Hello,

We rent robot cells to machine shops by the month and need a new six-axis robot arm to load and unload their machines. We would take 300 a year. The price aim is €9,000 an arm, without the control cabinet.

It carries 5 kg at 900 mm reach, with the load's centre up to 50 mm beside the flange's axis. In an emergency stop, allow 150 N on the flange. It should repeat within 0.05 mm and swing at least 300° about its base. The three large axes should reach 150°/s or more. Hirers run two shifts.

It bolts to our trolleys with four M10 screws on a 175 mm square. The fixed base may reach 150 mm to either side of the turning axis and 220 mm behind it. Two people lift it into place, so 50 kg is the limit. Grippers fit ISO 9409-1-31.5-4-M5 and need two 4 mm air lines and an eight-core lead near the wrist. Our cabinet stands apart, supplies 200 V motor power, and should connect by one plug.

The shops run from 5 to 40 °C, with coolant mist and chips. Nothing may hang outside the arm where it can catch. Hirers make programming mistakes: an axis that hits its end at full speed may cost a cheap part, but not a main one, and our fitter should put it right in half a day with hand tools. Arms also stand unplugged in our store for up to six months and must still know their position afterwards.

The maker is a general machine builder. Work longer than half a metre does not lie square on its machining centre, and no single tool may cost more than €15,000.

Regards,
Fleet purchasing

The designer's answer:

**What the arm must hold**

1. **Load cases.** Two cases size the joints: holding 5 kg level at full stretch all shift, and 150 N on the flange in a stop. The upper arm is 445 mm. From the elbow to the wrist centre is 425 mm along and 30 mm across, so 426 mm, and the flange is 108 mm further. The load's lever is therefore 979 mm at J2, 534 mm at J3 and 108 mm at J5. The payload alone asks 5 × 9.81 × 0.979 = 48 N m of J2. The links add an estimated 91 N m.

2. **Drives.** Strain wave reducers have almost no backlash, which 0.05 mm calls for, and their crossed roller bearings carry the links.

| Axis | Holding, N m | In a stop, N m | Rated / peak, N m |
|---|---|---|---|
| J2 | 139 | 147 + 91 = 238 | 178 / 459 |
| J3 | 48 | 80 + 22 = 102 | 67 / 157 |
| J4, wrist bent square | 6 | 17 | 16 / 34 |
| J5 | 6 | 17 | 15 / 29 |
| J6, load 50 mm aside | 2.5 | 7.5 | 3.7 / 12 |

   Holding stays below the rated torque, as two shifts require. J1 lifts no weight and has 118 / 304 N m for acceleration. J2's ratio is 120: 150°/s then needs about 3,000 rpm, the motor's rated speed. J1 and J2 share one 750 W motor type and one reducer size, which helps the price.

**Getting the cables through the joints**

3. **J1: a twisting harness.** A motor on the axis would block the cable way. The motor therefore stands upright 90 mm behind the axis and drives a hollow reducer by a 32:40 belt. In one row the nine lines are 43 mm wide. Folded into two rows, 28 × 9.5 mm, they pass an acetal tube of 30 mm bore. About 470 mm of free harness takes the ±169°, some 360° a metre.

4. **J2 and J3: a rolling harness.** At that twist, J2's 230° would need 320 mm of straight run, and the joint is only 250 mm wide over its caps. So the motor sits on the axis, and the harness rolls round it as a flat band between a drum and a cup. The lane is 6.2 to 7.1 mm wide: a 5 mm line runs free, and two 4 mm tubes cannot pass each other. Drums and cups are moulded PA6.

5. **J4 and J5: belts.** J4 repeats the hollow reducer, with a 32:48 belt from a motor under the elbow. A J5 motor on its own axis would stand about 100 mm out of the fork. It lies across the fork instead, 135 mm behind J5, with a 40:40 belt. J6's 50 W motor drives directly.

**Forks that need not be bored in line**

6. **Two-sided joints.** A one-sided shoulder is simpler, but its reducer's bearing would take up to J1's peak of 304 N m as a side moment. A fork spreads that over 104 mm, as a pair of 2.9 kN forces. The reducer sits in one cheek and a thin 127 × 139.7 mm ball bearing on the other side.

7. **Floating sleeves.** The J2 and J3 bearings sit on 6061 sleeves with 0.4 mm of play in the cheek. Each sleeve centres on its bearing and is then screwed down. The inner ring floats endwise, so it does not fight the crossed rollers. The J2 outer ring is pressed 0.06 mm tight, which 35 K of warming nearly uses up. The motor, 104 mm across its corners, comes out through the 122 mm sleeve.

8. **Couplings.** A greased bronze Oldham cross takes up the offset between motor and reducer. The steel dogs on both sides stand in one plane. If the cross were lost they would meet, and the brake would still hold the arm.

**Links for 300 a year**

9. **Sand-cast A356-T6.** Die-casting tools for links this size would exceed the tool limit. Iron would weigh nearly three times as much at the same wall. Sand casting gives closed 4.5 mm walls and asks for 1.2° of draft and 2 mm of stock on machined faces.

10. **An arm longer than the table.** The upper arm is 592 mm long. A gantry mill roughs it; it is then screwed slantwise on the machining centre, where the seats are bored. It has two flats 75 mm from J2 for clamping, and three fixture holes that the motor plate later covers.

**What gives way in a crash**

11. **J1.** A lug under the turret meets a 16 mm C45 pin 90 mm from the axis. At peak torque the force is 304 / 0.09 = 3.4 kN. Acting 32.5 mm above the pin's seat, it gives 3,380 × 32.5 / 402 = 273 MPa, below the steel's yield of about 340. A full-speed crash should bend the unhardened pin and spare the base, except perhaps the pin's seat, which is still to be worked out. As the pin bends right over, its steel can harden to about 600 MPa and push with 683 × 600 / 32.5 = 12.6 kN. This acts 5.5 mm below the lug's root and puts 12,600 × 5.5 / 960 = 72 MPa on its 16 mm waist. The small rounding there raises that some 1.7 times, to about 120 MPa, below the casting's yield of about 165. A 13 mm waist would give 2° more swing, but reach about 185 MPa.

12. **J2 and J3.** Polyurethane buffers meet thickened pads of the upper arm: two at each end of J2, 112 mm from the axis, and one at each end of J3. J4 to J6 have software limits only.

**Coolant, storage and service**

13. **Seals.** A V-ring at J1 sits round a raised collar, on a land that drains outward. Caps have O-rings, covers have gaskets or sponge strips, and the flange has a lip seal. Sealant closes the rest. It covers the caps' set screws, which enter behind the O-rings; their threads stay bare, as they earth the caps. It lies under the flanges of the bearing sleeves and of the J2 to J6 reducers, as only J1's has an O-ring, on the reducers' output faces at J2 to J5 and under the J6 motor plate. It also lies under the J6 housing, which bears on its reducer 0.2 mm clear of that plate, and under the J2 motor plate, where it shuts the upper arm's three fixture holes. The bottom plate has it too: a 1.2 mm gasket would push the plate's screw heads, 1 mm clear, out below the foot.

14. **Memory.** Two 2.4 Ah cells feed the encoders 0.4 mA, each behind a diode on the board (not drawn). One lasts 2,400 / 0.4 = 6,000 h, or 250 days, and can be changed while the other works. Every axis also has a zero mark for a 4 mm pin or a gauge.

**Making**
- Seven A356 castings: base, rear cover, turret, upper arm, elbow, forearm, wrist. Sand-cast, machined, painted.
- Turned 6061: caps, motor plates, sleeves, J6 housing. Turned C45: hubs, quills, stop pin. Turned 42CrMo4: tool flange. Turned acetal: cable tubes.
- Milled: 6061 wrist and belt covers, bronze crosses.
- Laser-cut: steel motor slides and bracket (bent once), 304 shims, 5052 plates, NBR gaskets.
- Moulded: PA6 guides, PC-ABS J4 motor cover. Printed: PA12 harness bracket. Etched and assembled: FR4 battery board.
- Bought: motors, reducers, belts, pulleys, bearings, buffers, seals, sealant, connectors, screws.

**Assembly and service**
1. Press the stop pin into the base; fit the J1 reducer, motor and belt; jack the belt tight, shim and screw down.
2. Fit the V-ring and turret, screwing through the turret's hatch; tie the harness; fit the J2 buffers.
3. Lower in the upper arm. Fit the reducer from the far side; motor plate, sleeve and motor from the near side; then the quill. Here and in every later step, the seats named under Seals get their sealant just before the part goes on.
4. Tie the harness to drum and cup outside the joint, fit them, and close the caps and cover their set screws with sealant.
5. Build up the elbow with its J4 drive and join it in the same way. Plug the wrist harness in under the elbow's hatch.
6. Add forearm, wrist, J5 and J6 drives and flange; close the covers; set the zeros.
7. For a new J4 belt, unplug the wrist harness and lift out its bracket; the forearm stays on.

**Check against the brief**
No change marked "must" below is in the model that follows yet; each of them holds up its release.
- 5 kg, 50 mm aside: met on holding torque, 139 of 178 N m at J2. At J4 and J5 the lever becomes √(108² + 50²) = 119 mm, which adds 0.5 N m to their 6, of 16 and 15.
- 900 mm reach: the flange reaches 1,004 mm, but the wrist centre only 896 mm, 4 mm short if measured there. Should the buyer, who has yet to say, measure so, the upper arm must grow by 4 mm.
- 150 N in a stop: missed as yet, though within the drives' peak torques; to be tested. Slowing the links at most trebles their share, to 147 + 3 × 91 = 420 N m at J2 and 80 + 3 × 22 = 146 at J3: so near the peaks that the links' true weights must be put in. Servo motors' brakes are made to hold, and cutting the power at once would leave the moving load to them. The arm's manual therefore has the cabinet first stop the arm by its drives and only then cut their power. For a power failure the brakes must still be chosen to stop it alone: J2's for 238 / 120 = 2.0 N m at the motor, plus stopping the moving arm. Fatigue at the turret's reducer cheek is the tightest spot, an estimated ±44 MPa against about 60; to be tested. 60 / 44 = 1.4 is too thin a margin under a raised arm; the cheek must grow thicker, by a sum still to be done.
- 0.05 mm: to be tested.
- 300° swing: met, 338°. 150°/s: met, 200°/s at J2, 250°/s at J1 and J3.
- Two shifts: holding torque met; mean torque with acceleration, reducer life and the enclosed motors' heat at 40 °C still to be worked out; harness life to be tested. The innermost J2 cable bends to 28 mm, only 5.6 times its diameter, and must be of a type rated for that.
- Foot and flange patterns, air, tool lead, one plug, 200 V: met. The two rear foot screws lie under the rear housing's bulge, so they need an angled key.
- Base room: met, 116 mm to the side and 194 mm behind, without the cabinet's plug. That has 220 − 165 = 55 mm from its panel; if it needs more, the panel must sink deeper or the buyer allow the room.
- 50 kg: met by estimate. The design figure is 38 kg; summing the links gives up to 43 kg. To be weighed.
- 5 to 40 °C, mist and chips: to be tested, the sealant too. Nothing hanging outside: met up to the outlets, missed beyond them. These sit 200 to 240 mm behind the wrist centre, so the gripper's own lines cross the wrist outside. The outlets must move onto the wrist body, if their lines fit through J5 and their fittings beside the J6 motor; the buyer is asked whether short lines may cross J6.
- Full-speed crash: missed. J2's buffers cope to about half speed; above that the castings meet. J4 to J6 have no hard stops. After a J1 crash the turret comes off for the new pin, and its lug is then checked for cracks. The pin's seat in the base may widen: its mouth bears some 12,600 / (16 × 38) × (4 + 6 × 32.5 / 38) = 189 MPa, above the casting's yield, so it must be worked out and, if need be, bushed in steel. J2's stops must take 2² = 4 times the energy, with bigger buffers or crush pieces. J3's buffers must grow too: at 250°/s the load alone brings 5 × (4.36 × 0.534)² / 2 = 14 J to one of them, against 5 × (1.75 × 0.979)² / 2 = 7 J to J2's larger pair at half speed. J4 and J5 must get stops with a cheap part that yields. J4's range ends at ±165° to leave room for one, as no fixed stop allows the 370° of ±185°. Room for these stops is still to be checked. J6 can only wind up the gripper's lines.
- Half-day repair: to be tested. A new J1 pin means lifting off the turret.
- Six months' storage: met, 250 days on one fresh cell against some 183; one is to be fitted before each long storage.
- Maker's limits: the slantwise set-up meets the table limit, as at 45° the upper arm takes 445 × 0.71 + 78 + 73 = 467 mm each way, under 500; tools are not costed, and each mould and pattern must be quoted.
- €9,000: not costed; all parts must be priced for 300 a year. Sand castings, one J1/J2 motor type and one joint scheme in two sizes serve it.

design.py (build123d, millimetres) builds the pieces and their assembly, and ends with product, the parts list, where each made piece names the folder of its shop programs. Its other words: bodies: what moves as one, the first standing still; joins: how the copies of a body hold; joints: a tree, each at 0 in the pose drawn; couples: gears, screws, belts and cables; cables: drawn only; order: each copy with the way it comes from, and how far; show: about six seconds of the product at work; stands: false if it is held, hung or bolted down; mounted: what a wall, door or bench holds; yearly: how many are made in a year; spec: the ratings, loads, sizes and flows of such a product; drives: what moves each axis; tools: tool points with their payload. Part 1 of 5:

FILE: design.py
"""Six-axis industrial robot arm, 5 kg payload, 900 mm reach."""

import functools
import math
from collections import namedtuple

from build123d import *


# ---- Axes ----
J2_AHEAD, J2_HEIGHT = 25, 440
ARM_LENGTH = 445
J4_OFFSET, WRIST_REACH = 30, 425
FLANGE_REACH = 108
J1_POSE, J2_POSE, J3_POSE, J4_POSE, J5_POSE = 4, 50, 90, 4, 40  # J2 from level, J3 and J5 from straight
J1_LIMITS, J2_LIMITS, J3_LIMITS = (-169, 169), (-10, 220), (-110, 150)
J4_LIMITS, J5_LIMITS, J6_LIMITS = (-165, 165), (-120, 120), (-360, 360)

# ---- Castings and fits ----
WALL, STOCK = 4.5, 2
DRAFT = 1.2
SLOPE = math.tan(math.radians(DRAFT))
SHUT_OFF = 3  # the lean of an edge along which a mould's halves shut on each other
SHUT_SLOPE = math.tan(math.radians(SHUT_OFF))
BLEND = 3  # at the foot of a pad or a step
PRINT = 25  # length of a core print
LEAD = 0.5  # lead-in chamfer
BROKEN_MOUTH, CAP_SCREW_MOUTH = 4.8, 6.2  # countersinks on the 4 mm holes that a hand meets; the second is measured a little off its boss
PLAY, PRESS = 0.04, 0.04  # off a spigot's diameter; on a pressed pin's
WARM_GRIP = 0.0004  # a bearing's seat is tight by this share of its diameter, which the aluminium gains on the steel in 35 K
RECESS = 3  # a reducer's output stands this deep in its link
GASKET_SHEET, GASKET = 1.5, 1.2  # free, and squeezed under its cover
STRIP, STRIP_GAP = 3, 2  # a square sponge strip, and the gap that it is squeezed into
PITCH = {3: 0.5, 4: 0.7, 5: 0.8, 6: 1, 8: 1.25, 10: 1}
CLEAR = {3: 3.4, 4: 4.5, 5: 5.5, 6: 6.6}
HEAD = {3: (5.5, 2.5), 4: (7, 3), 5: (8.5, 4), 6: (10, 5)}  # ISO 4762: head and key
SPOT = {3: 6, 4: 8, 5: 10}  # counterbores

# ---- Reducers: closed strain wave units, flange seat on z = 0, output up ----
Unit = namedtuple("Unit", "od flange pcd count screw body depth out_z out_d out_pcd dowel bore shaft in_d in_pcd in_screw in_z")
UNIT_32 = Unit(147, 11, 132, 12, 5, 115, 32.5, 25, 97, 72, 4, 36, 44, 54, 45, 4, 39.5)
UNIT_25 = Unit(115, 9, 102, 12, 4, 90, 27.5, 21, 76, 57, 4, 29, 35, 42, 35.5, 3, 33.5)
UNIT_17 = Unit(84, 7, 74, 12, 3, 64, 28.5, 20, 54, 40, 3, 19, 24, 32, 25.5, 3, 35.5)
FLAT_17 = Unit(76, 4, 69, 8, 3, 62, 0, 29, 50, 38, 3, 0, 8, 24, 0, 0, 14)
FLAT_14 = Unit(62, 14, 55, 8, 3, 46, 2, 26, 40, 31.5, 3, 8, 16, 30, 0, 0, 0)
OUTPUT_PROUD, INPUT_THREAD = 6, 4.5
# The output's rim centres a link, and a diamond pin sets its angle: pressed into the link, it slips into the output's hole, with its head relieved toward the axis and away from it.
DIAMOND_PINS = {4: (6, 5), 3: (5, 4)}  # by diameter: lengths of shank and head
DIAMOND_PLAY, DIAMOND_LAND = 0.01, 0.3  # off the head's diameter; the width of the head's two lands, as a share of its diameter
END_SCREW, HUB_FLOOR, CAM_ROOM = (3, 6), 2, 0.6  # J6: the screw that draws the input hub's floor onto the motor's shaft; the cam's room at each end

# ---- Servo motors: face on z = 0, shaft up, sockets toward +x ----
Motor = namedtuple("Motor", "square corners flange pilot pilot_h pcd screw count shaft shaft_l key key_h stator brake encoder")
MOTOR_750 = Motor(80, 104, 8, 70, 3, 90, 6, 4, 19, 35, 6, 2.5, 74, 32, 22)
MOTOR_400 = Motor(60, 82, 7, 50, 3, 70, 5, 4, 14, 30, 5, 2, 66, 35, 22)
MOTOR_100 = Motor(40, 54, 6, 30, 2.5, 46, 4, 2, 8, 25, 3, 1.2, 50, 30, 21)
MOTOR_150, MOTOR_50 = MOTOR_100._replace(stator=60), MOTOR_100._replace(stator=36)
Plug = namedtuple("Plug", "nose body across along")  # each across and along the motor; its place, from the middle of the seam between brake and encoder
POWER_PLUG, ENCODER_PLUG = Plug((12, 6.5), (14, 9), 4.5, 5), Plug((8, 8), (10, 10), -7, -8)  # neither nose enters the other's socket
SOCKET_DEPTH, PLUG_HEIGHT, PLUG_GRIP, BOOT = 4, 6, 0.06, (5.5, 2)

# ---- Belt stages: HTD teeth ----
Belt = namedtuple("Belt", "pitch width driver driven teeth")
J1_BELT, J4_BELT, J5_BELT = Belt(5, 15, 32, 40, 72), Belt(3, 9, 32, 48, 117), Belt(3, 9, 40, 40, 130)
Pulley = namedtuple("Pulley", "pitch teeth face rim hub_d hub_l")  # one pulley of each stage has no rims, so that the belt slides on
J1_MOTOR_PULLEY, J1_INPUT_PULLEY = Pulley(5, 32, 17, 1.5, 36, 8), Pulley(5, 40, 21, 0, 0, 0)
J4_MOTOR_PULLEY, J4_INPUT_PULLEY = Pulley(3, 32, 14, 0, 20, 7.5), Pulley(3, 48, 11.5, 1.25, 38, 12)
SMALL_PULLEY, J5_INPUT_PULLEY = Pulley(3, 40, 10, 1.25, 20, 7.5), Pulley(3, 40, 12.5, 0, 20, 7.5)
Tooth = namedtuple("Tooth", "line back height radius")  # pitch line and back from the land, tooth height and radius
HTD = {3: Tooth(0.38, 1.2, 1.17, 0.85), 5: Tooth(0.57, 1.74, 2.06, 1.49)}
PULLEY_PILOT, KEY_ROOM, SET_SCREW, SHORT_SET_SCREW = 5, 0.2, (4, 10), (4, 6)
HEAD_RECESS = (32, 5)  # in the J4 input pulley's face: its screws' heads lie below it
RATIOS = {"J1": 80, "J2": 120, "J3": 100, "J4": 50, "J5": 80, "J6": 50}  # of the reducers

# ---- End stops ----
# J1: a lug under the turret meets a pin that stands in a well of the deck. It is elastic at the drive's peak torque, and bends in a crash at full speed.
STOP_R, STOP_PIN_D, STOP_TIP_D, STOP_SLEEVE_D = 90, 16, 12, 17
STOP_FLOOR, STOP_SEAT, STOP_NECK, STOP_TOP = 168, 206, 228, 242  # heights of the pin's foot, its seat's mouth, its shoulder and its tip
STOP_WELL, STOP_BOSS, KNOCK_OUT = 30, (38, 8), 10  # the boss: diameter, and metal under the pin
STOP_LUG = (22.5, 30, 235, 85.25)  # length, width, underside, radius of its middle
STOP_CRADLE, STOP_WAIST, STOP_ROOT = 20, 16, 1.5  # the lug's flanks are hollow and cradle the bush: their diameter, the metal between them, and the rounding at the root
# J2 and J3: polyurethane buffers meet the upper arm's flanks, which are thickened there.
Buffer = namedtuple("Buffer", "d height stud stud_l reach aside")  # reach: along the arm from the joint; aside: from the arm's middle
J2_BUFFER, J3_BUFFER = Buffer(30, 20, 8, 12, 112, 33), Buffer(25, 15, 6, 10, 79, 68)
STOP_OVER, STRIKE_PAD, BUFFER_ROOM = 0.5, 10, 4  # degrees past the range at which they touch; the metal behind a buffer; room for the bulge
STRIKE_FLANK = 6.5  # the flank's thickness there: no more than the wall round it can feed as the casting freezes

# ---- Zero marks: a pin or key of this size enters both halves of a mark only at its axis's zero ----
ZERO_PIN, ZERO_DEEP, ZERO_NOTCH = 4, 5, 3
J3_ZERO_R, J5_ZERO_R, J6_ZERO_R = 60.25, 39.5, 28
ZERO_PLUG = (4.3, 4, 5, 13)  # it shuts the hole at J3 and J5 from inside: its shank and its stem, each across and long

# ---- Base ----
FOOT, FOOT_BOW, FOOT_THICK, FOOT_PITCH, FOOT_HOLE = 204, 221, 20, 175, 11
COLUMN_LOW, COLUMN_TOP, BAND_Z, BASE_TOP = 216, 232, 216, 232
REAR_X, REAR_LOW, REAR_TOP = 144, 19, 230
REAR_SIDE = ((64, REAR_TOP), (95, 122), (54, REAR_LOW))  # the bowed flank: half width, height
REAR_RIM = 11
STOP_PAD = (119, 135, 18, 238)  # from x, to x, half width, top
STOP_PAD_BOSS = (12, 15)  # it shuts the pad's hole under the roof: its diameter, and its depth below the pad's top
DECK_UNDER, DECK_TOP, J1_SEAT, DECK_D = 212, 220, 222, 214
# J1's seam is shut by a V-ring. It sits round a collar that rises inside the turret's skirt, on a land that drains outward, and its lip runs under the turret.
J1_COLLAR, SKIRT_BORE, LIP_FACE_D = (200, 208, STOP_PAD[3]), 225, 202  # the collar: inside, outside and top; the lip's face begins at that diameter
V_RING, V_RING_FITTED = (6.5, 6, 10.5), 8  # type L: its section, the height of its body, and its free height
FLOOR_HOLE, FLOOR_THICK, PLATE_D, PLATE_SUNK, PLATE_THICK, PLATE_PCD = 150, 12, 174, 7, 2, 162
LUG_Y, LUG_Z, LUG_DEEP = 62, (94, 146), 12  # lugs for the motor bracket
J1_MOTOR_Z, BRACKET_THICK, BRACKET_BEND, BRACKET_HALF, BRACKET_FRONT = 153, 4, 5, 50, 45
EAR_HALF, EAR_Z, EAR_PITCH, SLOT_TRAVEL, PULLEY_WAY = 78, (108, 140), (140, 16), 4, 58
SHIM = 3  # a pack of leaves behind each ear, made up to suit the belt and drawn as one
J1_SLIDE, J1_SLIDE_THICK, J1_SLIDE_PITCH, PILOT_PLAY = (82, 100), 6, (32, 86), 0.6

# ---- Rear cover: z outward from its rim, y up from the floor ----
COVER_SIDE = ((0, 49), (132, 49), (153, 36), (200, 36), (240, 6))
COVER_DRAFT = 2.5
COVER_SCREWS = (((56, 221), 8), ((88, 119), 42), ((52, 29), 32))  # place and height of the seat
PANEL, PANEL_Y, PANEL_Z, PANEL_UNDER = (124, 78), 88, 20, 14  # sunk connector panel
CONNECTOR_Y, CONNECTOR_CUT, CONNECTOR_PITCH = 95, (86, 35), (103, 32)  # size 16B
INLET_Y, INLET_X = 58, (-38, -18)
BOARD, BOARD_THICK, BOARD_Y, BOARD_Z, BOARD_PITCH = (104, 46), 1.6, 176, 24, (95, 37)
HOLDER, HOLDER_AT, HOLDER_PINS, CELL = (57, 17, 13), ((-12, 10), (-12, -10)), 53, (14.5, 50.5)

# ---- Turret: heights from the floor ----
SKIRT_Z, LIP_Z, LIP_TOP, LIP_D = 233.5, 265, 272, 235
TURRET_ROWS = (  # height, front, rear, half width, fullness
    (262, -113, 102, 110, 2), (290, -109, 102, 106, 2.05), (318, -103, 102, 103, 2.2), (346, -99, 100, 99, 2.45),
    (374, -96, 95, 96, 2.8), (402, -94, 86, 93, 3.1), (430, -90, 72, 90, 3.3), (458, -84, 50, 87, 3.3))
SCOOP = ((-119, 274), (-96, 312), (-84, 356))
FRONT_LUG = ((-110, 275), (-117, 275), (-136, 254), (-136, 247), (-110, 244))
LUG_HALF = 13
TURRET_PAD, TURRET_PAD_Z, TURRET_PAD_Y, TURRET_PAD_PITCH = (64, 30), 317, 109, 35
PIP_R, PIP_D, PIP_THICK = 85, 11, 7
SADDLE_Z, SADDLE_FRONT, HATCH_D = 320, ((-51, 320), (-130, 268)), 92
CHEEK_RELIEFS = ((0, 86, 0.7), (200, 81, 0.8), (225, 106, 1.1))  # bevels that clear the arm with its buffers squeezed: direction from J2, distance, slope
CHEEK_ROOT, BEVEL_ROOT = 4, 8  # the rounds in which the cheeks and their bevels meet the saddle's floor
ROOT_PAD, ROOT_PADS_AT = 80, ((-120, 127, 316), (139, 106, 321))  # the wall swells inward at both corners of the reducer cheek's root: the swells' radius and centres
HUB_TOP, HUB_BORE, HUB_SPOT = 266, 60, 96
FLOOR_CONE = (38, 9, 5)  # the floor falls from the hub to the skirt: radius at which it starts, thickness at its rim, and the rounding there
HORN, HORN_TOP, HORN_END, TURRET_EARTH_AT = (28, 6), 292, 43, (41, 225)  # a cast ledge that the harness is tied to; the earth screw's radius and angle
PRY_NOTCH, PRY_AT = (10, 1.5), (65, 115)  # under each shoulder cap's rim: width and depth; directions

# ---- Shoulder and elbow: one scheme in two sizes; heights run from the arm's middle toward the reducer ----
INNER_HALF, CHEEK_IN = 50, 53
Oldham = namedtuple("Oldham", "d thick tenon corner")  # a coupling's cross, the width of its dogs, and the radius in its slots
# The harness rolls round the motor as a band of one row, between a drum on the motor and a cup on the cheek: out from one tie, through a U-turn as long as the motor, and back to the other.
# Its lane is a quarter wider than a line and nowhere wide enough for two, so that no line can ride over its neighbour.
Loop = namedtuple("Loop", "way fixed_tie moving_tie window trough arc sockets first roof drum_d")  # angles as seen from the near cap, and heights toward it; the trough's middle and arc; first: of the lines that it carries
SHOULDER_LOOP, ELBOW_LOOP = Loop(1, 60, 0, (333, 62), 104, 184, 270, 0, 118, 103), Loop(-1, 145, 135, (196, 54), 14, 218, 240, 2, 105.5, 78)
Joint = namedtuple("Joint", "unit motor face mouth cap_d rim disc_d cap_h cap_screws wall plate_d plate_z spigot bearing sleeve_d sleeve_pcd quill_d oldham loop limits")
SHOULDER = Joint(UNIT_32, MOTOR_750, 114, 148, 158, 4, 139, 11, (40, 140), 37, 116, 21, 50, (127, 139.7, 6.35), 131, 139, 32, Oldham(33, 8, 8, 3.2), SHOULDER_LOOP, J2_LIMITS)
ELBOW = Joint(UNIT_25, MOTOR_400, 101, 126, 140, 5, 120, 11, (-50, 50), 39, 92, 25, 40, (101.6, 114.3, 6.35), 105, 115, 25, Oldham(26, 6, 6, 2.2), ELBOW_LOOP, J3_LIMITS)
CAP_SPIGOT, CAP_RING, CAP_WALL, CORD, GROOVE = 12, 5, 2.5, 2, (2.65, 1.55)  # the spigot's length and wall; O-ring cord; groove width and depth
CAP_GROOVE_Z, CAP_SCREW_Z = -3.5, -8  # middles of the O-ring's groove and of the set screws' groove
SLEEVE_WALL, SLEEVE_FLANGE, QUILL_FLANGE, PLATE_SEAT = 2.5, 5, 4, {4: 3, 5: 4}  # the last: metal under a sunk head
SLEEVE_PLAY, RING_PLAY = 0.4, 0.03  # off a sleeve's pilot, which its bearing centres, and off its seat, on which the inner ring floats
SLEEVE_SCREW, SLEEVE_SCREW_AT, JACK_AT, END_FLOAT = 4, 50, 20, 0.3  # the first screw and the first jacking thread; play on each side of a coupling's cross
DOG_PLAY, DOG_ROOM = 0.03, 0.4  # in a slot of the cross: beside a dog, and behind it
SLIT, CLAMP_SCREW, CLAMP_SEAT, CLAMP_IN = 1, 3, 4, 7  # a drive hub's slit and screws; their heads' seat from the slit, and their place from its ends
GUIDE_WALL, DRUM_WALL, GUIDE_DRAFT, CUP_FOOT, DRUM_FOOT = 1.5, 1.2, 0.5, 3.5, 2
LANE, LANE_FLOOR, TROUGH_TOP, GUIDE_GAP = 6.2, -11, 42, 1  # the lane's width at its floor; the gap between trough and cup
PLUG_WAY, DRUM_SCREW, DRUM_SPOT, LOOP_SPARE = (28, 10), 3, SPOT[3], 7  # the way's width and root; the last: degrees of each leg left at the ends of the range

# ---- Upper arm: x from J2 to J3, z toward the front ----
ROOT_R, TIP_R, FRONT_CURVE, BACK_CURVE = 78.5, 72.5, 960, 2000
ARM_HALF, ARM_EDGE, STEP_X, STEP_ROUND, CROTCH_X = 100, 3, (124, 133), 28, 283
ARM_PAD, ARM_PAD_AT, ARM_PAD_H, ARM_PAD_PITCH = (62, 21), (314, -6), 5, 40
RIB_X, RIB_HEIGHT = 205, 10
NECK_WAY = (130, 114, 200)  # hollows in the fork's front edges, in which the folded forearm's neck turns: diameter, and their ends from J3 along the forearm
J3_OVERRUN = 4  # degrees past the range for which they clear it, with the buffer squeezed
ARM_FLAT, ARM_FLAT_BACK = 75, 12  # from J2 to the root's two flats for the vises and to its round end, so that the arm goes slantwise onto the machining centre; the end of the flats' stock
ARM_GATE_FLAT = 74.2  # from J2 to where the gate is cut off
ARM_FIXTURE = (3, 108, 5)  # holes in the hub for the boring fixture's screws, which the motor plate then covers: count, circle and thread

# ---- Elbow housing: x forward from J3 ----
J4_FACE, TAPER_X, ELBOW_TOP, ELBOW_R, ELBOW_CHAMFER = 117, 78, 85, 70, 5
NOSE_Z, NOSE_R, CASE_FRONT, CASE_Z, CASE_CHAMFER, CASE_OVAL = -88, 15, 80, -114, 12, (60, 14, 1.5)
CASE_BACK, CASE_WALL, UNDER_Z, ELBOW_FRONT_WALL = 54, 61, -60, 8
BELT_WAY, BELT_POCKET, BELT_COVER_PITCH, BELT_COVER_Z, COVER_PLAY = (77, 48), (62, 22.5, 15.5), 86, -96, 0.3  # the way's front and width; the cover's pocket
PULLEY_HOLE, LEAD_HOLE, LEAD_HOLE_AT = 38, 22, (22, 22)
TUB_BACK, TUB_HALF, TUB_Z, TUB_WALL, TUB_FLANGE = -67, 39, -112.5, 2.5, (49, 3, 1.5)  # the flange: half width, thickness, and how far it stands out behind
TUB_DRAFT, TUB_END_DRAFT, TUB_PAD = 1, 0.5, 8  # of its back and of its open end; the pads that it is screwed down on
TUB_CORNER, TUB_FLOOR_ROUND = 9, 6
HATCH_X, HATCH_SEAT, HATCH, HATCH_WAY, HATCH_CORNER = 27.5, 81, (95, 84), (81, 64), 8.5  # in the top: its middle, its seat's height, its cover and its opening
HATCH_THICK, HATCH_PLAY, HATCH_LEDGE, HATCH_PITCH = 3, 0.5, 76.5, (36, 74)  # the ledge's underside; the screws' pitch
SLIDE, SLIDE_THICK, SLIDE_PITCH = (44, 66), 5, (26, 54)

# ---- Forearm: x as on the elbow housing, z = 0 on the J4 axis ----
SEAM = 1.5
NECK_HALF, NECK_DEPTH, NECK_CHAMFER, FORK_X = 47, 100, 8, 237
FORK_DEPTH, FORK_TAPER_X, FORK_R, FORK_RIM, FORK_GAP, FORK_CROTCH = 102, 320, 44, 68, 48, 322
LID_BACK, LID_THICK, LID_EDGE, LID_SEAT = 256, 8, 4, 3.6
LID_LEDGE = 2.5  # the fork's shoulder stands out behind the cover
LID_SCREWS = [(x, way * z) for x, z in ((270, 44), (338, 43.5), (407, 40.5)) for way in (1, -1)]
LID_POCKET = (263, 459, 34, 6)  # from x, to x, half depth, how deep
NECK_WEB, NECK_BORE, NECK_POCKET, CROTCH_HOLE = 6, 30, 86, 52
J5_SEAT, J5_MOTOR_SEAT, J5_BEARING = 54, 47, (50, 65, 7)
J5_SLEEVE_FLANGE, J5_SLEEVE_PILOT, J5_SLEEVE_PCD, SEAT_ROOM = 70, 54, 62, 3  # the last: a faced seat is so much wider than its flange
OUTLET_AT = ((185, 26), (225, 26), (205, 26))  # two air outlets and the tool socket, on the far side

# ---- Wrist: x along J6 from the wrist centre ----
WRIST_R, WRIST_HALF, BLOCK_X, BLOCK_HALF = 43, 46, 56, 35
COLLAR_D, COLLAR_THICK, NOSE_D, NOSE_STRAIGHT, NOSE_END = 72, 6, 65, 7, 106
WRIST_WALL, MOTOR_WAY, MOTOR_WAY_DEEP = 24, 43, 18
J6_SEAL = (40, 47, 4)
TOOL_D, TOOL_RECESS, TOOL_PCD, TOOL_PIN = 40, (20, 6), 31.5, 5  # ISO 9409-1-31.5-4-M5
TOOL_RELIEF = (8, 2)  # for the head of the motor's end screw
TOOL_SCREW_AT = (75, 105, 165, 195, 255, 285)

# ---- Harness hardware ----
Tube = namedtuple("Tube", "od bore flange_d length")
J1_TUBE, J4_TUBE = Tube(34, 30, 64, 86), Tube(17.5, 14.5, 34, 83)
TUBE_FLANGE = 2
LINE, AIR_TUBE = 5, 4
# The main harness, from the outer edge of its U-turns inward: J2's power and encoder, then encoders and power for J3 and J4, air, the wrist's power, the tool, the wrist's encoders, air.
LINES = (LINE, LINE, LINE, LINE, AIR_TUBE, LINE, LINE, LINE, AIR_TUBE)
BUNDLE, WRIST_BUNDLE, J6_BUNDLE = (28, 9.5), (13, 11.5), (18, 5)  # the harness as it is tied, wide and thick
TIE, TIE_HEAD, TIE_SLOT, TIE_HOLE, J1_TIE_Z, J5_TIE_Z = (3.6, 1.2), (5, 4, 6), (2, 5), 4.5, 100, -52  # the strap, its head, its slot and its hole; heights of the ties round two motors
# Under the elbow's hatch the main harness ends, and the wrist harness is plugged to it: three connectors and two air unions lie side by side on a bracket.
LINK, LINK_SOCKET, LINK_PLUG, LINK_DEPTH, LINK_X, UNION_LENGTH = 10, 18, 11, 8, 4, 28  # their height and pitch; lengths; where plug meets socket
LINK_NOSES = {"power": (5.6, 8), "tool": (7.6, 6), "encoder": (6.6, 7)}  # none enters another's socket
DECK_Z, DECK_THICK, DECK_TAIL, DECK_HALF, DECK_WAY = 61, 3, (-6, 8, 23), 31, (20, 16)  # the bracket: its tail's ends and half width; where the lines go down through it
DECK_SCREWS, DECK_LUG = (38, 26), (12, 9)  # their place; the cast lugs' width and height
GUARD_X, GUARD_HALF, GUARD_Z, GUARD_PLAY, GUARD_SLOT = 56, 26, 8, 0.5, 14  # its plate covers the J4 pulley and carries the cable tube's free end
TONGUE, TONGUE_TIE = (43, 2.5, 45.5), 50  # the wrist harness is tied to it: its face, thickness and tip; the tie's height


# ======== Drawing aids ========

UP = (Align.CENTER, Align.CENTER, Align.MIN)
DOWN = (Align.CENTER, Align.CENTER, Align.MAX)
Holes = namedtuple("Holes", "face at d depth kind mouth", defaults=(0,))  # kind: drill, tap or ream, with " blind" where they end in the metal, or sink; mouth: a countersink's diameter


def polar(r, angle):
    return r * math.cos(math.radians(angle)), r * math.sin(math.radians(angle))


def ring(count, pcd, start=0):
    return [polar(pcd / 2, start + 360 * k / count) for k in range(count)]


def grid(wide, high, at=(0, 0)):
    return [(at[0] + u * wide / 2, at[1] + v * high / 2) for u, v in ((1, 1), (-1, 1), (-1, -1), (1, -1))]


def level(plane, height, way=1):
    """The face at that height of a plane, looking along its axis (1) or against it (-1)."""
    return Plane(plane.origin + plane.z_dir * height, plane.x_dir, plane.z_dir * way)


def behind(points):
    """Places as they lie on a face that looks the other way."""
    return [(x, -y) for x, y in points]


def outline(points, plane=Plane.XZ):
    """A closed sketch through corners (u, v); a third number rounds that corner, or chamfers it if negative."""
    with BuildSketch(plane) as shape:
        Polygon(*[p[:2] for p in points], align=None)
        for u, v, size in (p for p in points if len(p) > 2):
            corner = shape.vertices().sort_by_distance((u, v, 0))[0]
            fillet(corner, size) if size > 0 else chamfer(corner, -size)
    return shape.sketch


def both_sides(points):
    """An outline's corners, with their mirror images across its first axis."""
    return [*points, *[(p[0], -p[1], *p[2:]) for p in reversed(points) if p[1]]]


def turned(points):
    """The solid that a profile of (radius, z) gives about z."""
    with BuildPart() as solid:
        revolve(outline(points), Axis.Z)
    return solid.part


def drafted(sketch, half, edge=0):
    """A sketch on the parting plane XZ, drawn out to both sides with draft."""
    with BuildPart() as solid:
        extrude(sketch, half, taper=DRAFT)
        if edge:
            fillet(solid.faces().filter_by(Plane.XZ).sort_by(lambda f: abs(f.center().Y))[-1].edges(), edge)
        mirror(about=Plane.XZ)
    return solid.part


def post(plane, d, low, high, at=((0, 0),), mode=Mode.ADD, draft=0):
    """Adds or cuts round posts between two heights of a plane; with draft they are d across at the height high."""
    with Locations(level(plane, low, 1 if high > low else -1)), Locations(*(at if high > low else behind(at))):
        if draft:
            Cone(d / 2 + abs(high - low) * math.tan(math.radians(draft)), d / 2, abs(high - low), align=UP, mode=mode)
        else:
            Cylinder(d / 2, abs(high - low), align=UP, mode=mode)


Seat = namedtuple("Seat", "face d depth lead")  # a machined round seat, with its lead-in


def bore(*seats):
    mouth = lambda r, lead: [(r, -lead), (r + lead, 0)] if lead else [(r, 0)]
    add([face * turned([(0, 0), (0, -depth), (d / 2, -depth), *mouth(d / 2, lead)]) for face, d, depth, lead in seats], mode=Mode.SUBTRACT)


def pilot_drill(holes):
    """Diameter and full depth of the drill that starts these holes."""
    if holes.kind.startswith("tap"):
        return holes.d - PITCH[holes.d], holes.depth + 3 * PITCH[holes.d]
    return (holes.d - (0.2 if holes.d < 13 else 0.5), holes.depth + 1) if holes.kind.startswith("ream") else (holes.d, holes.depth)


def drill(*patterns):
    tools = []
    for holes in patterns:
        mouth = [(holes.mouth / 2, 0), (holes.d / 2, (holes.d - holes.mouth) / 2)] if holes.mouth else [(holes.d / 2, 0)]
        shape = [(0, 0), *mouth, (holes.d / 2, -holes.depth)]
        if holes.kind.endswith("blind"):
            d, deep = pilot_drill(holes)
            shape += [(d / 2, -holes.depth), (d / 2, -deep)] * (d < holes.d) + [(0, -deep - 0.3 * d)]
        else:
            shape += [(0, -holes.depth)]
        tool = turned(shape)
        tools += [holes.face * Pos(*at) * tool for at in holes.at]
    add(tools, mode=Mode.SUBTRACT)


Notch = namedtuple("Notch", "face width depth")  # it runs out along its face's x, from a round end on the origin
NOTCH_RUN = 8


def notch(*notches):
    for face, width, depth in notches:
        with BuildSketch(face) as slot:
            with Locations((NOTCH_RUN / 2, 0)):
                SlotCenterToCenter(NOTCH_RUN, width)
        extrude(slot.sketch, depth, dir=-face.z_dir, mode=Mode.SUBTRACT)


def outward(plane, r, angle):
    """The same face, with its origin that far out and its x pointing away from the axis."""
    return Plane(plane.location * Rot(0, 0, angle) * Pos(r, 0, 0))


def zero_notch(plane, rim, angle):
    """Half of a zero mark, in the edge of a face."""
    return Notch(outward(plane, rim - 0.5, angle), ZERO_PIN, ZERO_NOTCH)


def belt_span(belt):
    """Distance between the pulleys' axes at which the belt lies tight."""
    r1, r2, span = belt.driven * belt.pitch / math.tau, belt.driver * belt.pitch / math.tau, 100
    for _ in range(8):
        a = math.asin((r1 - r2) / span)
        span = (belt.pitch * belt.teeth - r1 * (math.pi + 2 * a) - r2 * (math.pi - 2 * a)) / (2 * math.cos(a))
    return span


def flange_holes(unit):
    return ring(unit.count, unit.pcd, 22.5 * (unit.count == 8))


def output_holes(unit):
    return ring(unit.count, unit.out_pcd)


def output_dowel(unit):
    return [polar(unit.out_pcd / 2, 180 / unit.count)]


def motor_holes(motor):
    return ring(motor.count, motor.pcd, 45)


def web_top(joint):
    """Height of the face that a shoulder or elbow reducer's flange bears on."""
    return INNER_HALF - RECESS + joint.unit.out_z - joint.unit.flange


def sleeve_screws(joint):
    return ring(6, joint.sleeve_pcd, SLEEVE_SCREW_AT)


Cheek = namedtuple("Cheek", "mouth pilot screws")


def cheek_cuts(joint, axis, way):
    """What is machined in one cheek of a fork: way 1 takes the reducer, -1 the bearing sleeve."""
    unit, side = joint.unit, level(axis, 0, way)
    web, thick = level(side, web_top(joint)), web_top(joint) - CHEEK_IN
    pilot, at, screw = (unit.body, flange_holes(unit), unit.screw) if way > 0 else (joint.sleeve_d, sleeve_screws(joint), SLEEVE_SCREW)
    return Cheek(Seat(level(side, joint.face), joint.mouth, joint.face - web_top(joint), 1), Seat(web, pilot, thick, LEAD), Holes(web, at, screw, thick, "tap"))


def cap_screw_holes(joint, axis):
    """Two to a cap, through the boss from outside."""
    r = joint.cap_d / 2 + 1
    places = [outward(level(axis, way * (joint.face + CAP_SCREW_Z)), r, angle) for way in (1, -1) for angle in joint.cap_screws]
    return [Holes(Plane(p.origin, p.y_dir, p.x_dir), [(0, 0)], SHORT_SET_SCREW[0], r - joint.mouth / 2 + 0.5, "tap", CAP_SCREW_MOUTH) for p in places]


def machine_fork(joint, axis):
    far, near = cheek_cuts(joint, axis, 1), cheek_cuts(joint, axis, -1)
    with Locations(far.mouth.face, near.mouth.face):
        Cylinder(joint.cap_d / 2 + 3, 3 * STOCK, align=UP, mode=Mode.SUBTRACT)
    bore(far.mouth, far.pilot, near.mouth, near.pilot)
    drill(far.screws, near.screws, *cap_screw_holes(joint, axis))


def ring_seat_d(bearing):
    return round(bearing[1] * (1 - WARM_GRIP), 2)


Hub = namedtuple("Hub", "recess centre screws dowel bearing shoulder plate")


def hub_cuts(joint, axis):
    """What is machined in the link that turns inside a fork."""
    unit, (_, od, wide) = joint.unit, joint.bearing
    floor, thick, near = level(axis, INNER_HALF - RECESS), INNER_HALF - RECESS - joint.wall, level(axis, -INNER_HALF, -1)
    return Hub(Seat(level(axis, INNER_HALF), unit.out_d, RECESS, LEAD), Seat(floor, joint.spigot, thick, 0),
               Holes(floor, output_holes(unit), CLEAR[unit.screw], thick, "drill"), Holes(floor, output_dowel(unit), unit.dowel, thick, "ream"),
               Seat(near, ring_seat_d(joint.bearing), wide, LEAD), Seat(level(near, -wide), od - 4, WALL, 0),
               Seat(level(axis, joint.wall - STOCK, -1), joint.plate_d + 2, STOCK, 0))


def machine_hub(joint, axis):
    cuts = hub_cuts(joint, axis)
    bore(cuts.recess, cuts.centre, cuts.bearing, cuts.shoulder, cuts.plate)
    drill(cuts.screws, cuts.dowel)


def core_hub(joint, axis):
    """In a core: room for the hub's pads, and the prints through its two bores."""
    _, od, wide = joint.bearing
    post(axis, joint.plate_d + 5, INNER_HALF, joint.wall - STOCK, mode=Mode.SUBTRACT, draft=10)
    post(axis, od + 2 * WALL, -INNER_HALF, wide + 4 - INNER_HALF, mode=Mode.SUBTRACT, draft=10)
    post(axis, joint.spigot - 2 * STOCK - 2, 20, INNER_HALF + PRINT, draft=DRAFT)
    post(axis, od - 4 - 2 * STOCK - 2, -20, -INNER_HALF - PRINT, draft=DRAFT)


def flank_centre(way):
    """Centre and radius of the upper arm's front (1) or back (-1) curve, which touches both round ends."""
    curve = FRONT_CURVE if way > 0 else BACK_CURVE
    x = (ARM_LENGTH**2 + (curve + ROOT_R) ** 2 - (curve + TIP_R) ** 2) / (2 * ARM_LENGTH)
    return Vector(x, way * math.sqrt((curve + ROOT_R) ** 2 - x**2)), curve


def strike_face(way, x, aside):
    """The place on that flank where a buffer touches, looking out of the arm."""
    centre, curve = flank_centre(way)
    out = Vector(centre.X - x, 0, way * math.sqrt(curve**2 - (centre.X - x) ** 2)).normalized()
    return Plane(Vector(centre.X, 0, centre.Y) - out * (curve + abs(aside) * SLOPE), (0, 1, 0), out)


def buffer_seat(buffer, arm, way, x):
    """Where a buffer stands, in the arm's middle plane; arm: where the upper arm lies when it touches."""
    return Plane(arm * level(strike_face(way, x, buffer.aside), buffer.height, -1).location)


# ======== Base ========

REAR_FACE = Plane.YZ.offset(REAR_X)
UNDERSIDE = level(Plane.XY, 0, -1)
COVER_HOLES = [(way * y, z) for (y, z), _ in COVER_SCREWS for way in (1, -1)]
BASE_BOLTS = Holes(UNDERSIDE, grid(FOOT_PITCH, FOOT_PITCH), FOOT_HOLE, FOOT_THICK + 1, "drill")
BASE_DOWELS = Holes(UNDERSIDE, [(-72, 92), (72, -92)], 6, 10, "ream blind")
BASE_PLATE_SEAT = Seat(UNDERSIDE, PLATE_D + 1, PLATE_SUNK, LEAD)
BASE_PLATE_SCREWS = Holes(level(Plane.XY, PLATE_SUNK, -1), ring(6, PLATE_PCD, 30), 4, FLOOR_THICK - PLATE_SUNK, "tap")
BASE_PILOT = Seat(Plane.XY.offset(J1_SEAT), UNIT_32.body, J1_SEAT - DECK_UNDER + STOCK, 0)
BASE_RING_SEAT = Seat(BASE_PILOT.face, UNIT_32.body + 2 * GROOVE[0], GROOVE[1], 0)  # for the O-ring under the reducer's flange
BASE_PILOT_MOUTH = Seat(level(BASE_PILOT.face, -GROOVE[1]), UNIT_32.body, 1, LEAD)
BASE_FLANGE_SCREWS = Holes(BASE_PILOT.face, flange_holes(UNIT_32), UNIT_32.screw, BASE_PILOT.depth, "tap")
BASE_STOP_HOLE = Holes(Plane.XY.offset(STOP_SEAT), [(0, STOP_R)], STOP_PIN_D, STOP_SEAT - STOP_FLOOR, "ream blind")
BASE_KNOCK_OUT = BASE_STOP_HOLE._replace(d=KNOCK_OUT, depth=BASE_STOP_HOLE.depth + STOP_BOSS[1], kind="drill")
BASE_ZERO = zero_notch(Plane.XY.offset(BASE_TOP), COLUMN_TOP / 2, 90)
BASE_PAD_HOLE = Holes(Plane.XY.offset(STOP_PAD[3]), [((STOP_PAD[0] + STOP_PAD[1]) / 2, 0)], 6, 6, "tap blind")
BASE_COVER_SCREWS = Holes(REAR_FACE, COVER_HOLES, 4, 9, "tap blind")
BASE_BRACKET_SCREWS = Holes(REAR_FACE, grid(*EAR_PITCH, (0, sum(EAR_Z) / 2)), 5, LUG_DEEP, "tap")
BASE_EARTH_SCREW = Holes(REAR_FACE, [(EAR_PITCH[0] / 2, 101)], 4, LUG_DEEP, "tap")


def rear_section(plane, inset=0, corner=7):
    """The rear housing's barrel-shaped outline; from the middle the roof falls and the floor rises by the draft."""
    top, middle, low = REAR_SIDE
    with BuildSketch(plane) as section:
        with BuildLine():
            for way, side, (y, z) in ((1, REAR_SIDE[::-1], top), (-1, REAR_SIDE, low)):
                ThreePointArc(*[(way * u, v) for u, v in side])
                Polyline((way * y, z), (0, z + way * y * SLOPE), (-way * y, z))
        make_face()
        if inset:
            offset(amount=-inset, kind=Kind.INTERSECTION)
        fillet([v for v in section.vertices() if abs(v.X) > 20], corner)
    return section.sketch


def column_radius(z):
    return (COLUMN_LOW + (COLUMN_TOP - COLUMN_LOW) * (z - FOOT_THICK) / (BAND_Z - FOOT_THICK)) / 2


@functools.cache
def base_skin():
    x0, x1, half, top = STOP_PAD
    rise, collar = FOOT_BOW / 2 * SLOPE, J1_COLLAR[1] / 2 + STOCK
    with BuildPart() as skin:
        extrude(outline([p for a in range(0, 360, 90) for p in (polar(FOOT_BOW / 2, a), polar(FOOT / math.sqrt(2), a + 45))], Plane.XY), 40, both=True)
        extrude(outline([(0, -STOCK - rise), (FOOT_BOW / 2, -STOCK), (FOOT_BOW / 2, FOOT_THICK - rise / 2), (0, FOOT_THICK + rise / 2),
                         (-FOOT_BOW / 2, FOOT_THICK - rise / 2), (-FOOT_BOW / 2, -STOCK)], Plane.YZ), FOOT_BOW, both=True, mode=Mode.INTERSECT)
        add(turned([(0, 5), (column_radius(5), 5), (COLUMN_TOP / 2, BAND_Z), (COLUMN_TOP / 2, BASE_TOP + STOCK), (collar, BASE_TOP + STOCK + 1), (collar, top + STOCK), (0, top + STOCK + 10)]))
        with BuildPart():
            extrude(rear_section(Plane.YZ), REAR_X + 10, dir=(1, 0, 0))
            extrude(outline(both_sides([(0, 100), (REAR_X + STOCK, 100), (REAR_X + STOCK + 100 * SLOPE, 0)]), Plane.XY), REAR_TOP + 10, both=True, mode=Mode.INTERSECT)
        add(drafted(outline([(x0, REAR_TOP - 3), (x1, REAR_TOP - 3), (x1, top, 2), (x0, top, 2)]), half))
    return skin.part


@functools.cache
def base_core():
    with BuildPart() as core:
        add(turned([(0, FLOOR_THICK), (column_radius(FLOOR_THICK) - WALL, FLOOR_THICK, 4), (column_radius(DECK_UNDER) - WALL, DECK_UNDER, 4),
                    (UNIT_32.od / 2 + 5, DECK_UNDER), (UNIT_32.od / 2, DECK_UNDER - STOCK), (0, DECK_UNDER - STOCK)]))
        with BuildPart():  # the room in the rear housing, clear of the deck
            extrude(rear_section(Plane.YZ.offset(40), WALL, 4), REAR_X - LUG_DEEP - 40, dir=(1, 0, 0))
            post(Plane.XY, COLUMN_TOP - 2, DECK_UNDER - STOCK, BASE_TOP, mode=Mode.SUBTRACT)
            extrude(rear_section(Plane.YZ.offset(REAR_X - LUG_DEEP), REAR_RIM, 4), LUG_DEEP + STOCK + PRINT, dir=(1, 0, 0))
            post(REAR_FACE, 13, -LUG_DEEP - 5, STOCK + 3, COVER_HOLES, Mode.SUBTRACT)
            post(BASE_PAD_HOLE.face, STOP_PAD_BOSS[0], 0, -STOP_PAD_BOSS[1], BASE_PAD_HOLE.at, Mode.SUBTRACT, 10)
            with BuildSketch(REAR_FACE.offset(-LUG_DEEP)):
                with Locations(*[(way * (LUG_Y + 20), sum(LUG_Z) / 2) for way in (1, -1)]):
                    RectangleRounded(40, LUG_Z[1] - LUG_Z[0], 6)
            extrude(amount=LUG_DEEP + STOCK + 3, mode=Mode.SUBTRACT)
        with BuildSketch(Plane.XY.offset(DECK_UNDER + 1)):
            with Locations((0, STOP_R + STOP_BOSS[0] / 2)):
                SlotCenterToCenter(STOP_BOSS[0], STOP_BOSS[0], rotation=90)
        extrude(amount=STOP_FLOOR - STOP_BOSS[1] - DECK_UNDER - 1, mode=Mode.SUBTRACT)
        post(Plane.XY, FLOOR_HOLE, -PRINT, FLOOR_THICK + 1)
        with BuildPart():  # the well above the deck
            add(turned([(0, DECK_UNDER - 5), (UNIT_32.body / 2 - STOCK, DECK_UNDER - 5), (UNIT_32.body / 2 - STOCK, J1_SEAT + STOCK), (UNIT_32.od / 2 + 1, J1_SEAT + STOCK),
                        (UNIT_32.od / 2 + 4, DECK_TOP), (DECK_D / 2, DECK_TOP, 2), (DECK_D / 2, DECK_TOP + 3.5), (J1_COLLAR[0] / 2, BASE_TOP - 3),
                        (J1_COLLAR[0] / 2, BASE_TOP + PRINT), (0, BASE_TOP + PRINT + 12)]))
            post(Plane.XY, STOP_WELL, STOP_SEAT, J1_SEAT + STOCK, BASE_STOP_HOLE.at)
    return core.part


def make_base():
    with BuildPart() as base:
        add(base_skin())
        add(base_core(), mode=Mode.SUBTRACT)
        Box(400, 400, 20, align=DOWN, mode=Mode.SUBTRACT)
        with Locations(REAR_FACE):
            Box(300, 600, 20, align=UP, mode=Mode.SUBTRACT)
        _, collar, top = J1_COLLAR
        add(turned([(0, top), (collar / 2, top, -LEAD), (collar / 2, BASE_TOP), (COLUMN_TOP / 2 + 1, BASE_TOP), (COLUMN_TOP / 2 + 1, top + PRINT), (0, top + PRINT)]), mode=Mode.SUBTRACT)
        post(Plane.XY, UNIT_32.od + 8, J1_SEAT, BASE_TOP, mode=Mode.SUBTRACT)
        bore(BASE_PLATE_SEAT, BASE_PILOT, BASE_RING_SEAT, BASE_PILOT_MOUTH)
        drill(BASE_BOLTS, BASE_DOWELS, BASE_PLATE_SCREWS, BASE_FLANGE_SCREWS, BASE_STOP_HOLE, BASE_KNOCK_OUT, BASE_PAD_HOLE, BASE_COVER_SCREWS, BASE_BRACKET_SCREWS, BASE_EARTH_SCREW)
        notch(BASE_ZERO)
    return base.part


# ======== Rear cover ========

COVER_FRONT, COVER_RIM = Plane.XY.offset(PANEL_Z), level(Plane.XY, 0, -1)
COVER_BOLTS = [Holes(Plane.XY.offset(seat), [(y, z), (-y, z)], CLEAR[4], seat, "drill") for (y, z), seat in COVER_SCREWS]
COVER_CONNECTOR_SCREWS = Holes(COVER_FRONT, grid(*CONNECTOR_PITCH, (0, CONNECTOR_Y)), 4, PANEL_Z - PANEL_UNDER, "tap")
COVER_INLETS = Holes(COVER_FRONT, [(x, INLET_Y) for x in INLET_X], 10, PANEL_Z - PANEL_UNDER, "tap")
COVER_BOARD_SCREWS = Holes(level(Plane.XY, BOARD_Z, -1), behind(grid(*BOARD_PITCH, (0, BOARD_Y))), 3, 6, "tap blind")
NOTCH, NOTCH_OUT = 10, 9


def cover_side(inset):
    with BuildSketch(Plane.YZ) as side:
        Polygon((COVER_SIDE[-1][0], -20), *reversed(COVER_SIDE), (0, -20), align=None)
        if inset:
            offset(amount=-inset, kind=Kind.INTERSECTION)
    return side.sketch


def cover_notches(at):
    """Where the two screw notches of one level run out: sideways, or on the slant at a corner."""
    y, z = at
    turn = 0 if abs(z - REAR_SIDE[1][1]) < 20 else math.copysign(35, z - REAR_SIDE[1][1])
    return [((way * y, z), (way * (y + polar(NOTCH_OUT, turn)[0]), z + polar(NOTCH_OUT, turn)[1])) for way in (1, -1)]


@functools.cache
def rear_cover_skin():
    high = COVER_SIDE[0][1]
    with BuildPart() as skin:
        extrude(rear_section(Plane.XY.offset(-STOCK)), high + 2 * STOCK, taper=COVER_DRAFT)
        extrude(cover_side(0), 120, both=True, mode=Mode.INTERSECT)
        with BuildSketch(Plane.XY.offset(PANEL_Z + STOCK)):
            with Locations((0, PANEL_Y)):
                RectangleRounded(*PANEL, 6)
        extrude(amount=high, taper=-COVER_DRAFT, mode=Mode.SUBTRACT)
    return skin.part


@functools.cache
def rear_cover_core():
    """The hollow, less the panel and the bosses."""
    high, mouth = COVER_SIDE[0][1], rear_section(Plane.XY.offset(-STOCK), WALL, 5)
    with BuildPart() as core:
        extrude(mouth, high + STOCK, taper=COVER_DRAFT)
        extrude(cover_side(WALL), 120, both=True, mode=Mode.INTERSECT)
        with BuildSketch(Plane.XY.offset(PANEL_UNDER)):
            with Locations((0, PANEL_Y)):
                RectangleRounded(PANEL[0] + 2 * WALL, PANEL[1] + 2 * WALL, 10)
        extrude(amount=high, taper=-COVER_DRAFT, mode=Mode.SUBTRACT)
        for d, at in ((19, COVER_HOLES[:2]), (14, COVER_HOLES[2:])):
            post(Plane.XY, d, high, -STOCK, at, Mode.SUBTRACT, COVER_DRAFT)
        post(Plane.XY, 8, high, BOARD_Z - STOCK, behind(COVER_BOARD_SCREWS.at), Mode.SUBTRACT, 5)
        extrude(rear_section(Plane.XY.offset(-STOCK), 18, 5), PRINT, dir=(0, 0, -1), taper=5)
    return core.part


def panel_sketches():
    """The panel's milled floor and the connector's cut-out."""
    with BuildSketch(COVER_FRONT) as floor:
        with Locations((0, PANEL_Y)):
            RectangleRounded(PANEL[0] - 2, PANEL[1] - 2, 6)
    with BuildSketch(COVER_FRONT) as window:
        with Locations((0, CONNECTOR_Y)):
            RectangleRounded(*CONNECTOR_CUT, 5.5)
    return floor.sketch, window.sketch


def make_rear_cover():
    floor, window = panel_sketches()
    with BuildPart() as cover:
        add(rear_cover_skin())
        add(rear_cover_core(), mode=Mode.SUBTRACT)
        Box(300, 600, 40, align=DOWN, mode=Mode.SUBTRACT)
        extrude(floor, STOCK + 1, mode=Mode.SUBTRACT)
        extrude(window, -PANEL_Z, mode=Mode.SUBTRACT)
        post(Plane.XY, 10, BOARD_Z - STOCK - 1, BOARD_Z, behind(COVER_BOARD_SCREWS.at), Mode.SUBTRACT)
        for at, seat in COVER_SCREWS:
            with BuildSketch(Plane.XY.offset(seat)):
                for (x0, y0), (x1, y1) in cover_notches(at):
                    with Locations(((x0 + x1) / 2, (y0 + y1) / 2)):
                        SlotCenterToCenter(NOTCH_OUT, NOTCH, rotation=math.degrees(math.atan2(y1 - y0, x1 - x0)))
            extrude(amount=50, mode=Mode.SUBTRACT)
        drill(*COVER_BOLTS, COVER_CONNECTOR_SCREWS, COVER_INLETS, COVER_BOARD_SCREWS)
    return cover.part


# ======== Turret ========

J1_OUT = J1_SEAT + UNIT_32.out_z
TURRET_UNDER, LIP_FACE_Z = J1_OUT - RECESS, BASE_TOP + V_RING_FITTED
TURRET_J2 = Plane((-J2_AHEAD, 0, J2_HEIGHT), (1, 0, 0), (0, 1, 0))
TURRET_RECESS = Seat(level(Plane.XY, TURRET_UNDER, -1), UNIT_32.out_d, RECESS, LEAD)
TURRET_TUBE_SEAT = Seat(level(Plane.XY, J1_OUT, -1), J1_TUBE.flange_d, TUBE_FLANGE, 0)

TURRET_BORE = Seat(TURRET_TUBE_SEAT.face, HUB_BORE, HUB_TOP - J1_OUT + STOCK, 0)
TURRET_SCREWS = Holes(TURRET_BORE.face, behind(output_holes(UNIT_32)), CLEAR[UNIT_32.screw], HUB_TOP - J1_OUT, "drill")
TURRET_DOWEL = Holes(TURRET_BORE.face, behind(output_dowel(UNIT_32)), UNIT_32.dowel, HUB_TOP - J1_OUT, "ream")
TURRET_EARTH_SCREW = Holes(TURRET_BORE.face, behind([polar(*TURRET_EARTH_AT)]), 4, HUB_TOP - J1_OUT, "tap")
TURRET_PAD_HOLES = [Holes(Plane((0, way * TURRET_PAD_Y, TURRET_PAD_Z), (1, 0, 0), (0, way, 0)), ring(2, TURRET_PAD_PITCH), 4, 7, "tap blind") for way in (1, -1)]
TURRET_PIP_HOLE = Holes(level(TURRET_J2, -CHEEK_IN - PIP_THICK, -1), [(0, PIP_R)], ZERO_PIN, PIP_THICK, "drill", BROKEN_MOUTH)
TURRET_ZERO = zero_notch(level(Plane.XY, SKIRT_Z, -1), COLUMN_TOP / 2, -90)
TURRET_PRY = {way: [Notch(outward(level(TURRET_J2, way * SHOULDER.face, way), (SHOULDER.mouth + PRY_NOTCH[0]) / 2 + 1.5, way * angle), *PRY_NOTCH) for angle in PRY_AT] for way in (1, -1)}
TURRET_BUFFERS = [Holes(buffer_seat(J2_BUFFER, Pos(-J2_AHEAD, 0, J2_HEIGHT) * Rot(0, -limit - way * STOP_OVER, 0), way, J2_BUFFER.reach), ring(2, 2 * J2_BUFFER.aside),
                        J2_BUFFER.stud, J2_BUFFER.stud_l + 2, "tap blind") for way, limit in zip((-1, 1), J2_LIMITS)]


def turret_section(z, front, rear, half, fullness, wall):
    a, b = (rear - front) / 2 - wall * 1.15, half - wall
    reach = lambda t: (abs(polar(1, t)[0] / a) ** fullness + abs(polar(1, t)[1] / b) ** fullness) ** (-1 / fullness)
    with BuildSketch(Plane((((front + rear) / 2), 0, z))) as section:
        with BuildLine():
            Spline(*[polar(reach(t), t) for t in range(180, 540, 15)], periodic=True)
        make_face()
    return section.sketch


def turret_body(wall):
    """The sculpted body between the ring and the bosses, scooped in front for the arm."""
    with BuildPart() as body:
        loft([turret_section(*row, wall) for row in TURRET_ROWS])
        with BuildSketch(Plane.XZ) as side:
            with BuildLine():
                scoop = ThreePointArc(*[(x + wall * 1.2, z) for x, z in SCOOP])
                Polyline(scoop @ 1, (SCOOP[2][0] + wall * 1.2 + 2, 480), (130, 480), (130, 240), (SCOOP[0][0] + wall * 1.2, 240), scoop @ 0)
            make_face()
        add(drafted(side.sketch, 120), mode=Mode.INTERSECT)
    return body.part


def root_edges(gap):
    """Where a gap's two sides meet its floor."""
    return [e for floor in gap.faces() if floor.normal_at().Z < -0.8 for e in floor.edges() if abs(e.center().Y) > 1]


def saddle(wall, past):
    """The gap between the turret's cheeks, grown by a wall."""
    (x0, z0), (x1, z1), half = *SADDLE_FRONT, CHEEK_IN + wall
    side = outline([(x1, z1 - wall * 1.2), (x0 + wall / 3, z0 - wall), (past, SADDLE_Z - wall), (past, J2_HEIGHT + 105), (x1, J2_HEIGHT + 105)])
    with BuildPart() as gap:
        extrude(side, half, both=True)
        if not wall:
            fillet(root_edges(gap), CHEEK_ROOT)
        for angle, start, slope in CHEEK_RELIEFS:
            wedge = outline(both_sides([(start - wall / 3, half), (start - wall / 3 + 25 / slope, half + 25), (200, half + 25)]), Plane.XY)
            with BuildPart() as bevel:
                extrude(Pos(-J2_AHEAD, 0, J2_HEIGHT) * Rot(0, -angle, 0) * wedge, 200, both=True)
                extrude(side, 100, both=True, mode=Mode.INTERSECT)
                if not wall:
                    fillet(root_edges(bevel), BEVEL_ROOT)
    return gap.part


@functools.cache
def turret_skin():
    with BuildPart() as skin:
        add(turned([(0, SKIRT_Z - STOCK - 12), (COLUMN_TOP / 2, SKIRT_Z - STOCK), (COLUMN_TOP / 2, LIP_Z - 1), (LIP_D / 2, LIP_Z), (LIP_D / 2, LIP_TOP, 2.5), (90, LIP_TOP + 3), (0, LIP_TOP + 3)]))
        add(turret_body(0))
        add(drafted(outline(FRONT_LUG), LUG_HALF, 1.5))
        for way in (1, -1):
            post(level(TURRET_J2, 0, way), SHOULDER.cap_d, 0, SHOULDER.face + STOCK, draft=DRAFT)
        post(level(TURRET_J2, 0, -1), PIP_D, 0, CHEEK_IN + PIP_THICK, [(0, PIP_R - 1)], draft=DRAFT)
        with BuildSketch(Plane.XZ.offset(TURRET_PAD_Y - 20)) as pad:
            with Locations((0, TURRET_PAD_Z)):
                SlotOverall(TURRET_PAD[0] + 2, TURRET_PAD[1] + 2)
        with BuildPart() as pads:
            extrude(pad.sketch, 20, taper=3)
            fillet(pads.faces().sort_by(Axis.Y)[0].edges(), 1.5)
            mirror(about=Plane.XZ)
    return skin.part


@functools.cache
def turret_core():
    (hub, thick, rounding), (long, wide, under, middle) = FLOOR_CONE, STOP_LUG
    skirt, crown, rim, face = COLUMN_TOP / 2 - WALL, HUB_TOP + STOCK, TURRET_UNDER + thick, LIP_FACE_Z - STOCK
    with BuildPart() as core:
        add(turret_body(WALL))
        post(Plane.XY, 4 * hub, rim, crown + 1, mode=Mode.SUBTRACT)
        add(turned([(0, crown), (hub, crown), (skirt, rim, rounding), (skirt, LIP_TOP - WALL, 4), (2 * hub + 4, LIP_TOP - WALL), (2 * hub, LIP_TOP), (0, LIP_TOP)]))
        add(saddle(WALL, 125), mode=Mode.SUBTRACT)
        with Locations(*ROOT_PADS_AT):
            Sphere(ROOT_PAD, mode=Mode.SUBTRACT)
        for way, holes in zip((1, -1), TURRET_PAD_HOLES):
            side = level(TURRET_J2, 0, way)
            post(side, SHOULDER.cap_d - 2, 0, web_top(SHOULDER) + STOCK, mode=Mode.SUBTRACT)
            post(side, SHOULDER.mouth - 2 * STOCK - 3, web_top(SHOULDER) + STOCK, SHOULDER.face + PRINT, draft=DRAFT)
            post(side, cheek_cuts(SHOULDER, TURRET_J2, way).pilot.d - 2 * STOCK, 0, web_top(SHOULDER) + STOCK + 1)
            post(holes.face, 11, 0, -14, holes.at, Mode.SUBTRACT, 10)
        rear, front = TURRET_BUFFERS  # the rear buffers stand on bosses, the front ones in pockets
        post(front.face, J2_BUFFER.d + 2 * (BUFFER_ROOM + WALL), -STRIKE_PAD + 2, STRIKE_PAD, front.at, Mode.SUBTRACT)
        post(front.face, 2 * front.d, -1, -front.depth - 9, front.at, Mode.SUBTRACT, 10)
        add(saddle(0, 120))
        post(front.face, J2_BUFFER.d + 2 * BUFFER_ROOM, 0, J2_BUFFER.height, front.at)
        post(rear.face, J2_BUFFER.d + 2, -rear.depth - 9, 0, rear.at, Mode.SUBTRACT, 5)
        with BuildSketch(Plane.XZ.offset(HORN_END)) as horn:
            with Locations((0, HORN_TOP - HORN[1] / 2)):
                RectangleRounded(*HORN, 2)
        extrude(horn.sketch, COLUMN_TOP / 2 - HORN_END, mode=Mode.SUBTRACT)
        post(Plane.XY, HATCH_D, SADDLE_Z - 10, SADDLE_Z + 1)
        with BuildPart() as hollow:  # the hollow under the floor, less the stop lug
            add(turned([(0, SKIRT_Z - PRINT - 12), (SKIRT_BORE / 2 - STOCK, SKIRT_Z - PRINT), (SKIRT_BORE / 2 - STOCK, face, 2), (LIP_FACE_D / 2, face), (LIP_FACE_D / 2, TURRET_UNDER, 2),
                        (UNIT_32.out_d / 2 + 9, TURRET_UNDER), (UNIT_32.out_d / 2 + 6, TURRET_UNDER - STOCK),
                        (HUB_BORE / 2 - STOCK, TURRET_UNDER - STOCK), (HUB_BORE / 2 - STOCK, HUB_TOP + 5), (0, HUB_TOP + 5)]))
            with BuildSketch(Plane.XY.offset(under)) as lug:
                with Locations((0, -middle)):
                    Rectangle(wide, long)
                with Locations(*[polar(STOP_R, way * math.degrees(math.asin((STOP_WAIST + STOP_CRADLE) / 2 / STOP_R)) - 90) for way in (1, -1)]):
                    Circle(STOP_CRADLE / 2, mode=Mode.SUBTRACT)
                fillet(lug.vertices(), 1)
            extrude(amount=TURRET_UNDER - under + 1, mode=Mode.SUBTRACT)
            fillet(hollow.edges(Select.LAST).filter_by_position(Axis.Z, TURRET_UNDER - 0.1, TURRET_UNDER + 0.1), STOP_ROOT)
    return core.part


def make_turret():
    with BuildPart() as turret:
        add(turret_skin())
        add(turret_core(), mode=Mode.SUBTRACT)
        add(turned([(LIP_FACE_D / 2 - 1, LIP_FACE_Z), (SKIRT_BORE / 2, LIP_FACE_Z), (SKIRT_BORE / 2, SKIRT_Z, -LEAD), (LIP_D, SKIRT_Z), (LIP_D, SKIRT_Z - 10), (LIP_FACE_D / 2 - 1, SKIRT_Z - 10)]), mode=Mode.SUBTRACT)
        post(Plane.XY, UNIT_32.out_d + 20, TURRET_UNDER - STOCK - 1, TURRET_UNDER, mode=Mode.SUBTRACT)
        post(Plane.XY, HUB_SPOT, HUB_TOP, HUB_TOP + STOCK + 1, mode=Mode.SUBTRACT)
        bore(TURRET_RECESS, TURRET_TUBE_SEAT, TURRET_BORE)
        machine_fork(SHOULDER, TURRET_J2)
        drill(TURRET_SCREWS, TURRET_DOWEL, TURRET_EARTH_SCREW, *TURRET_PAD_HOLES, TURRET_PIP_HOLE, *TURRET_BUFFERS)
        notch(TURRET_ZERO, *TURRET_PRY[1], *TURRET_PRY[-1])
    return turret.part


# ======== Upper arm ========

ARM_J2 = Plane((0, 0, 0), (1, 0, 0), (0, 1, 0))
ARM_J3 = Plane((ARM_LENGTH, 0, 0), (1, 0, 0), (0, 1, 0))
ARM_J4_FOLDED = Plane(Pos(ARM_LENGTH, 0, 0) * Rot(0, -J3_LIMITS[1] - J3_OVERRUN, 0) * Pos(0, 0, -J4_OFFSET) * Rot(0, 90, 0))
ARM_PAD_HOLES = [Holes(Plane((ARM_PAD_AT[0], way * (ARM_HALF + ARM_PAD_H), ARM_PAD_AT[1]), (0, 0, 1), (0, way, 0)), ring(2, ARM_PAD_PITCH), 4, 7, "tap blind", BROKEN_MOUTH) for way in (1, -1)]
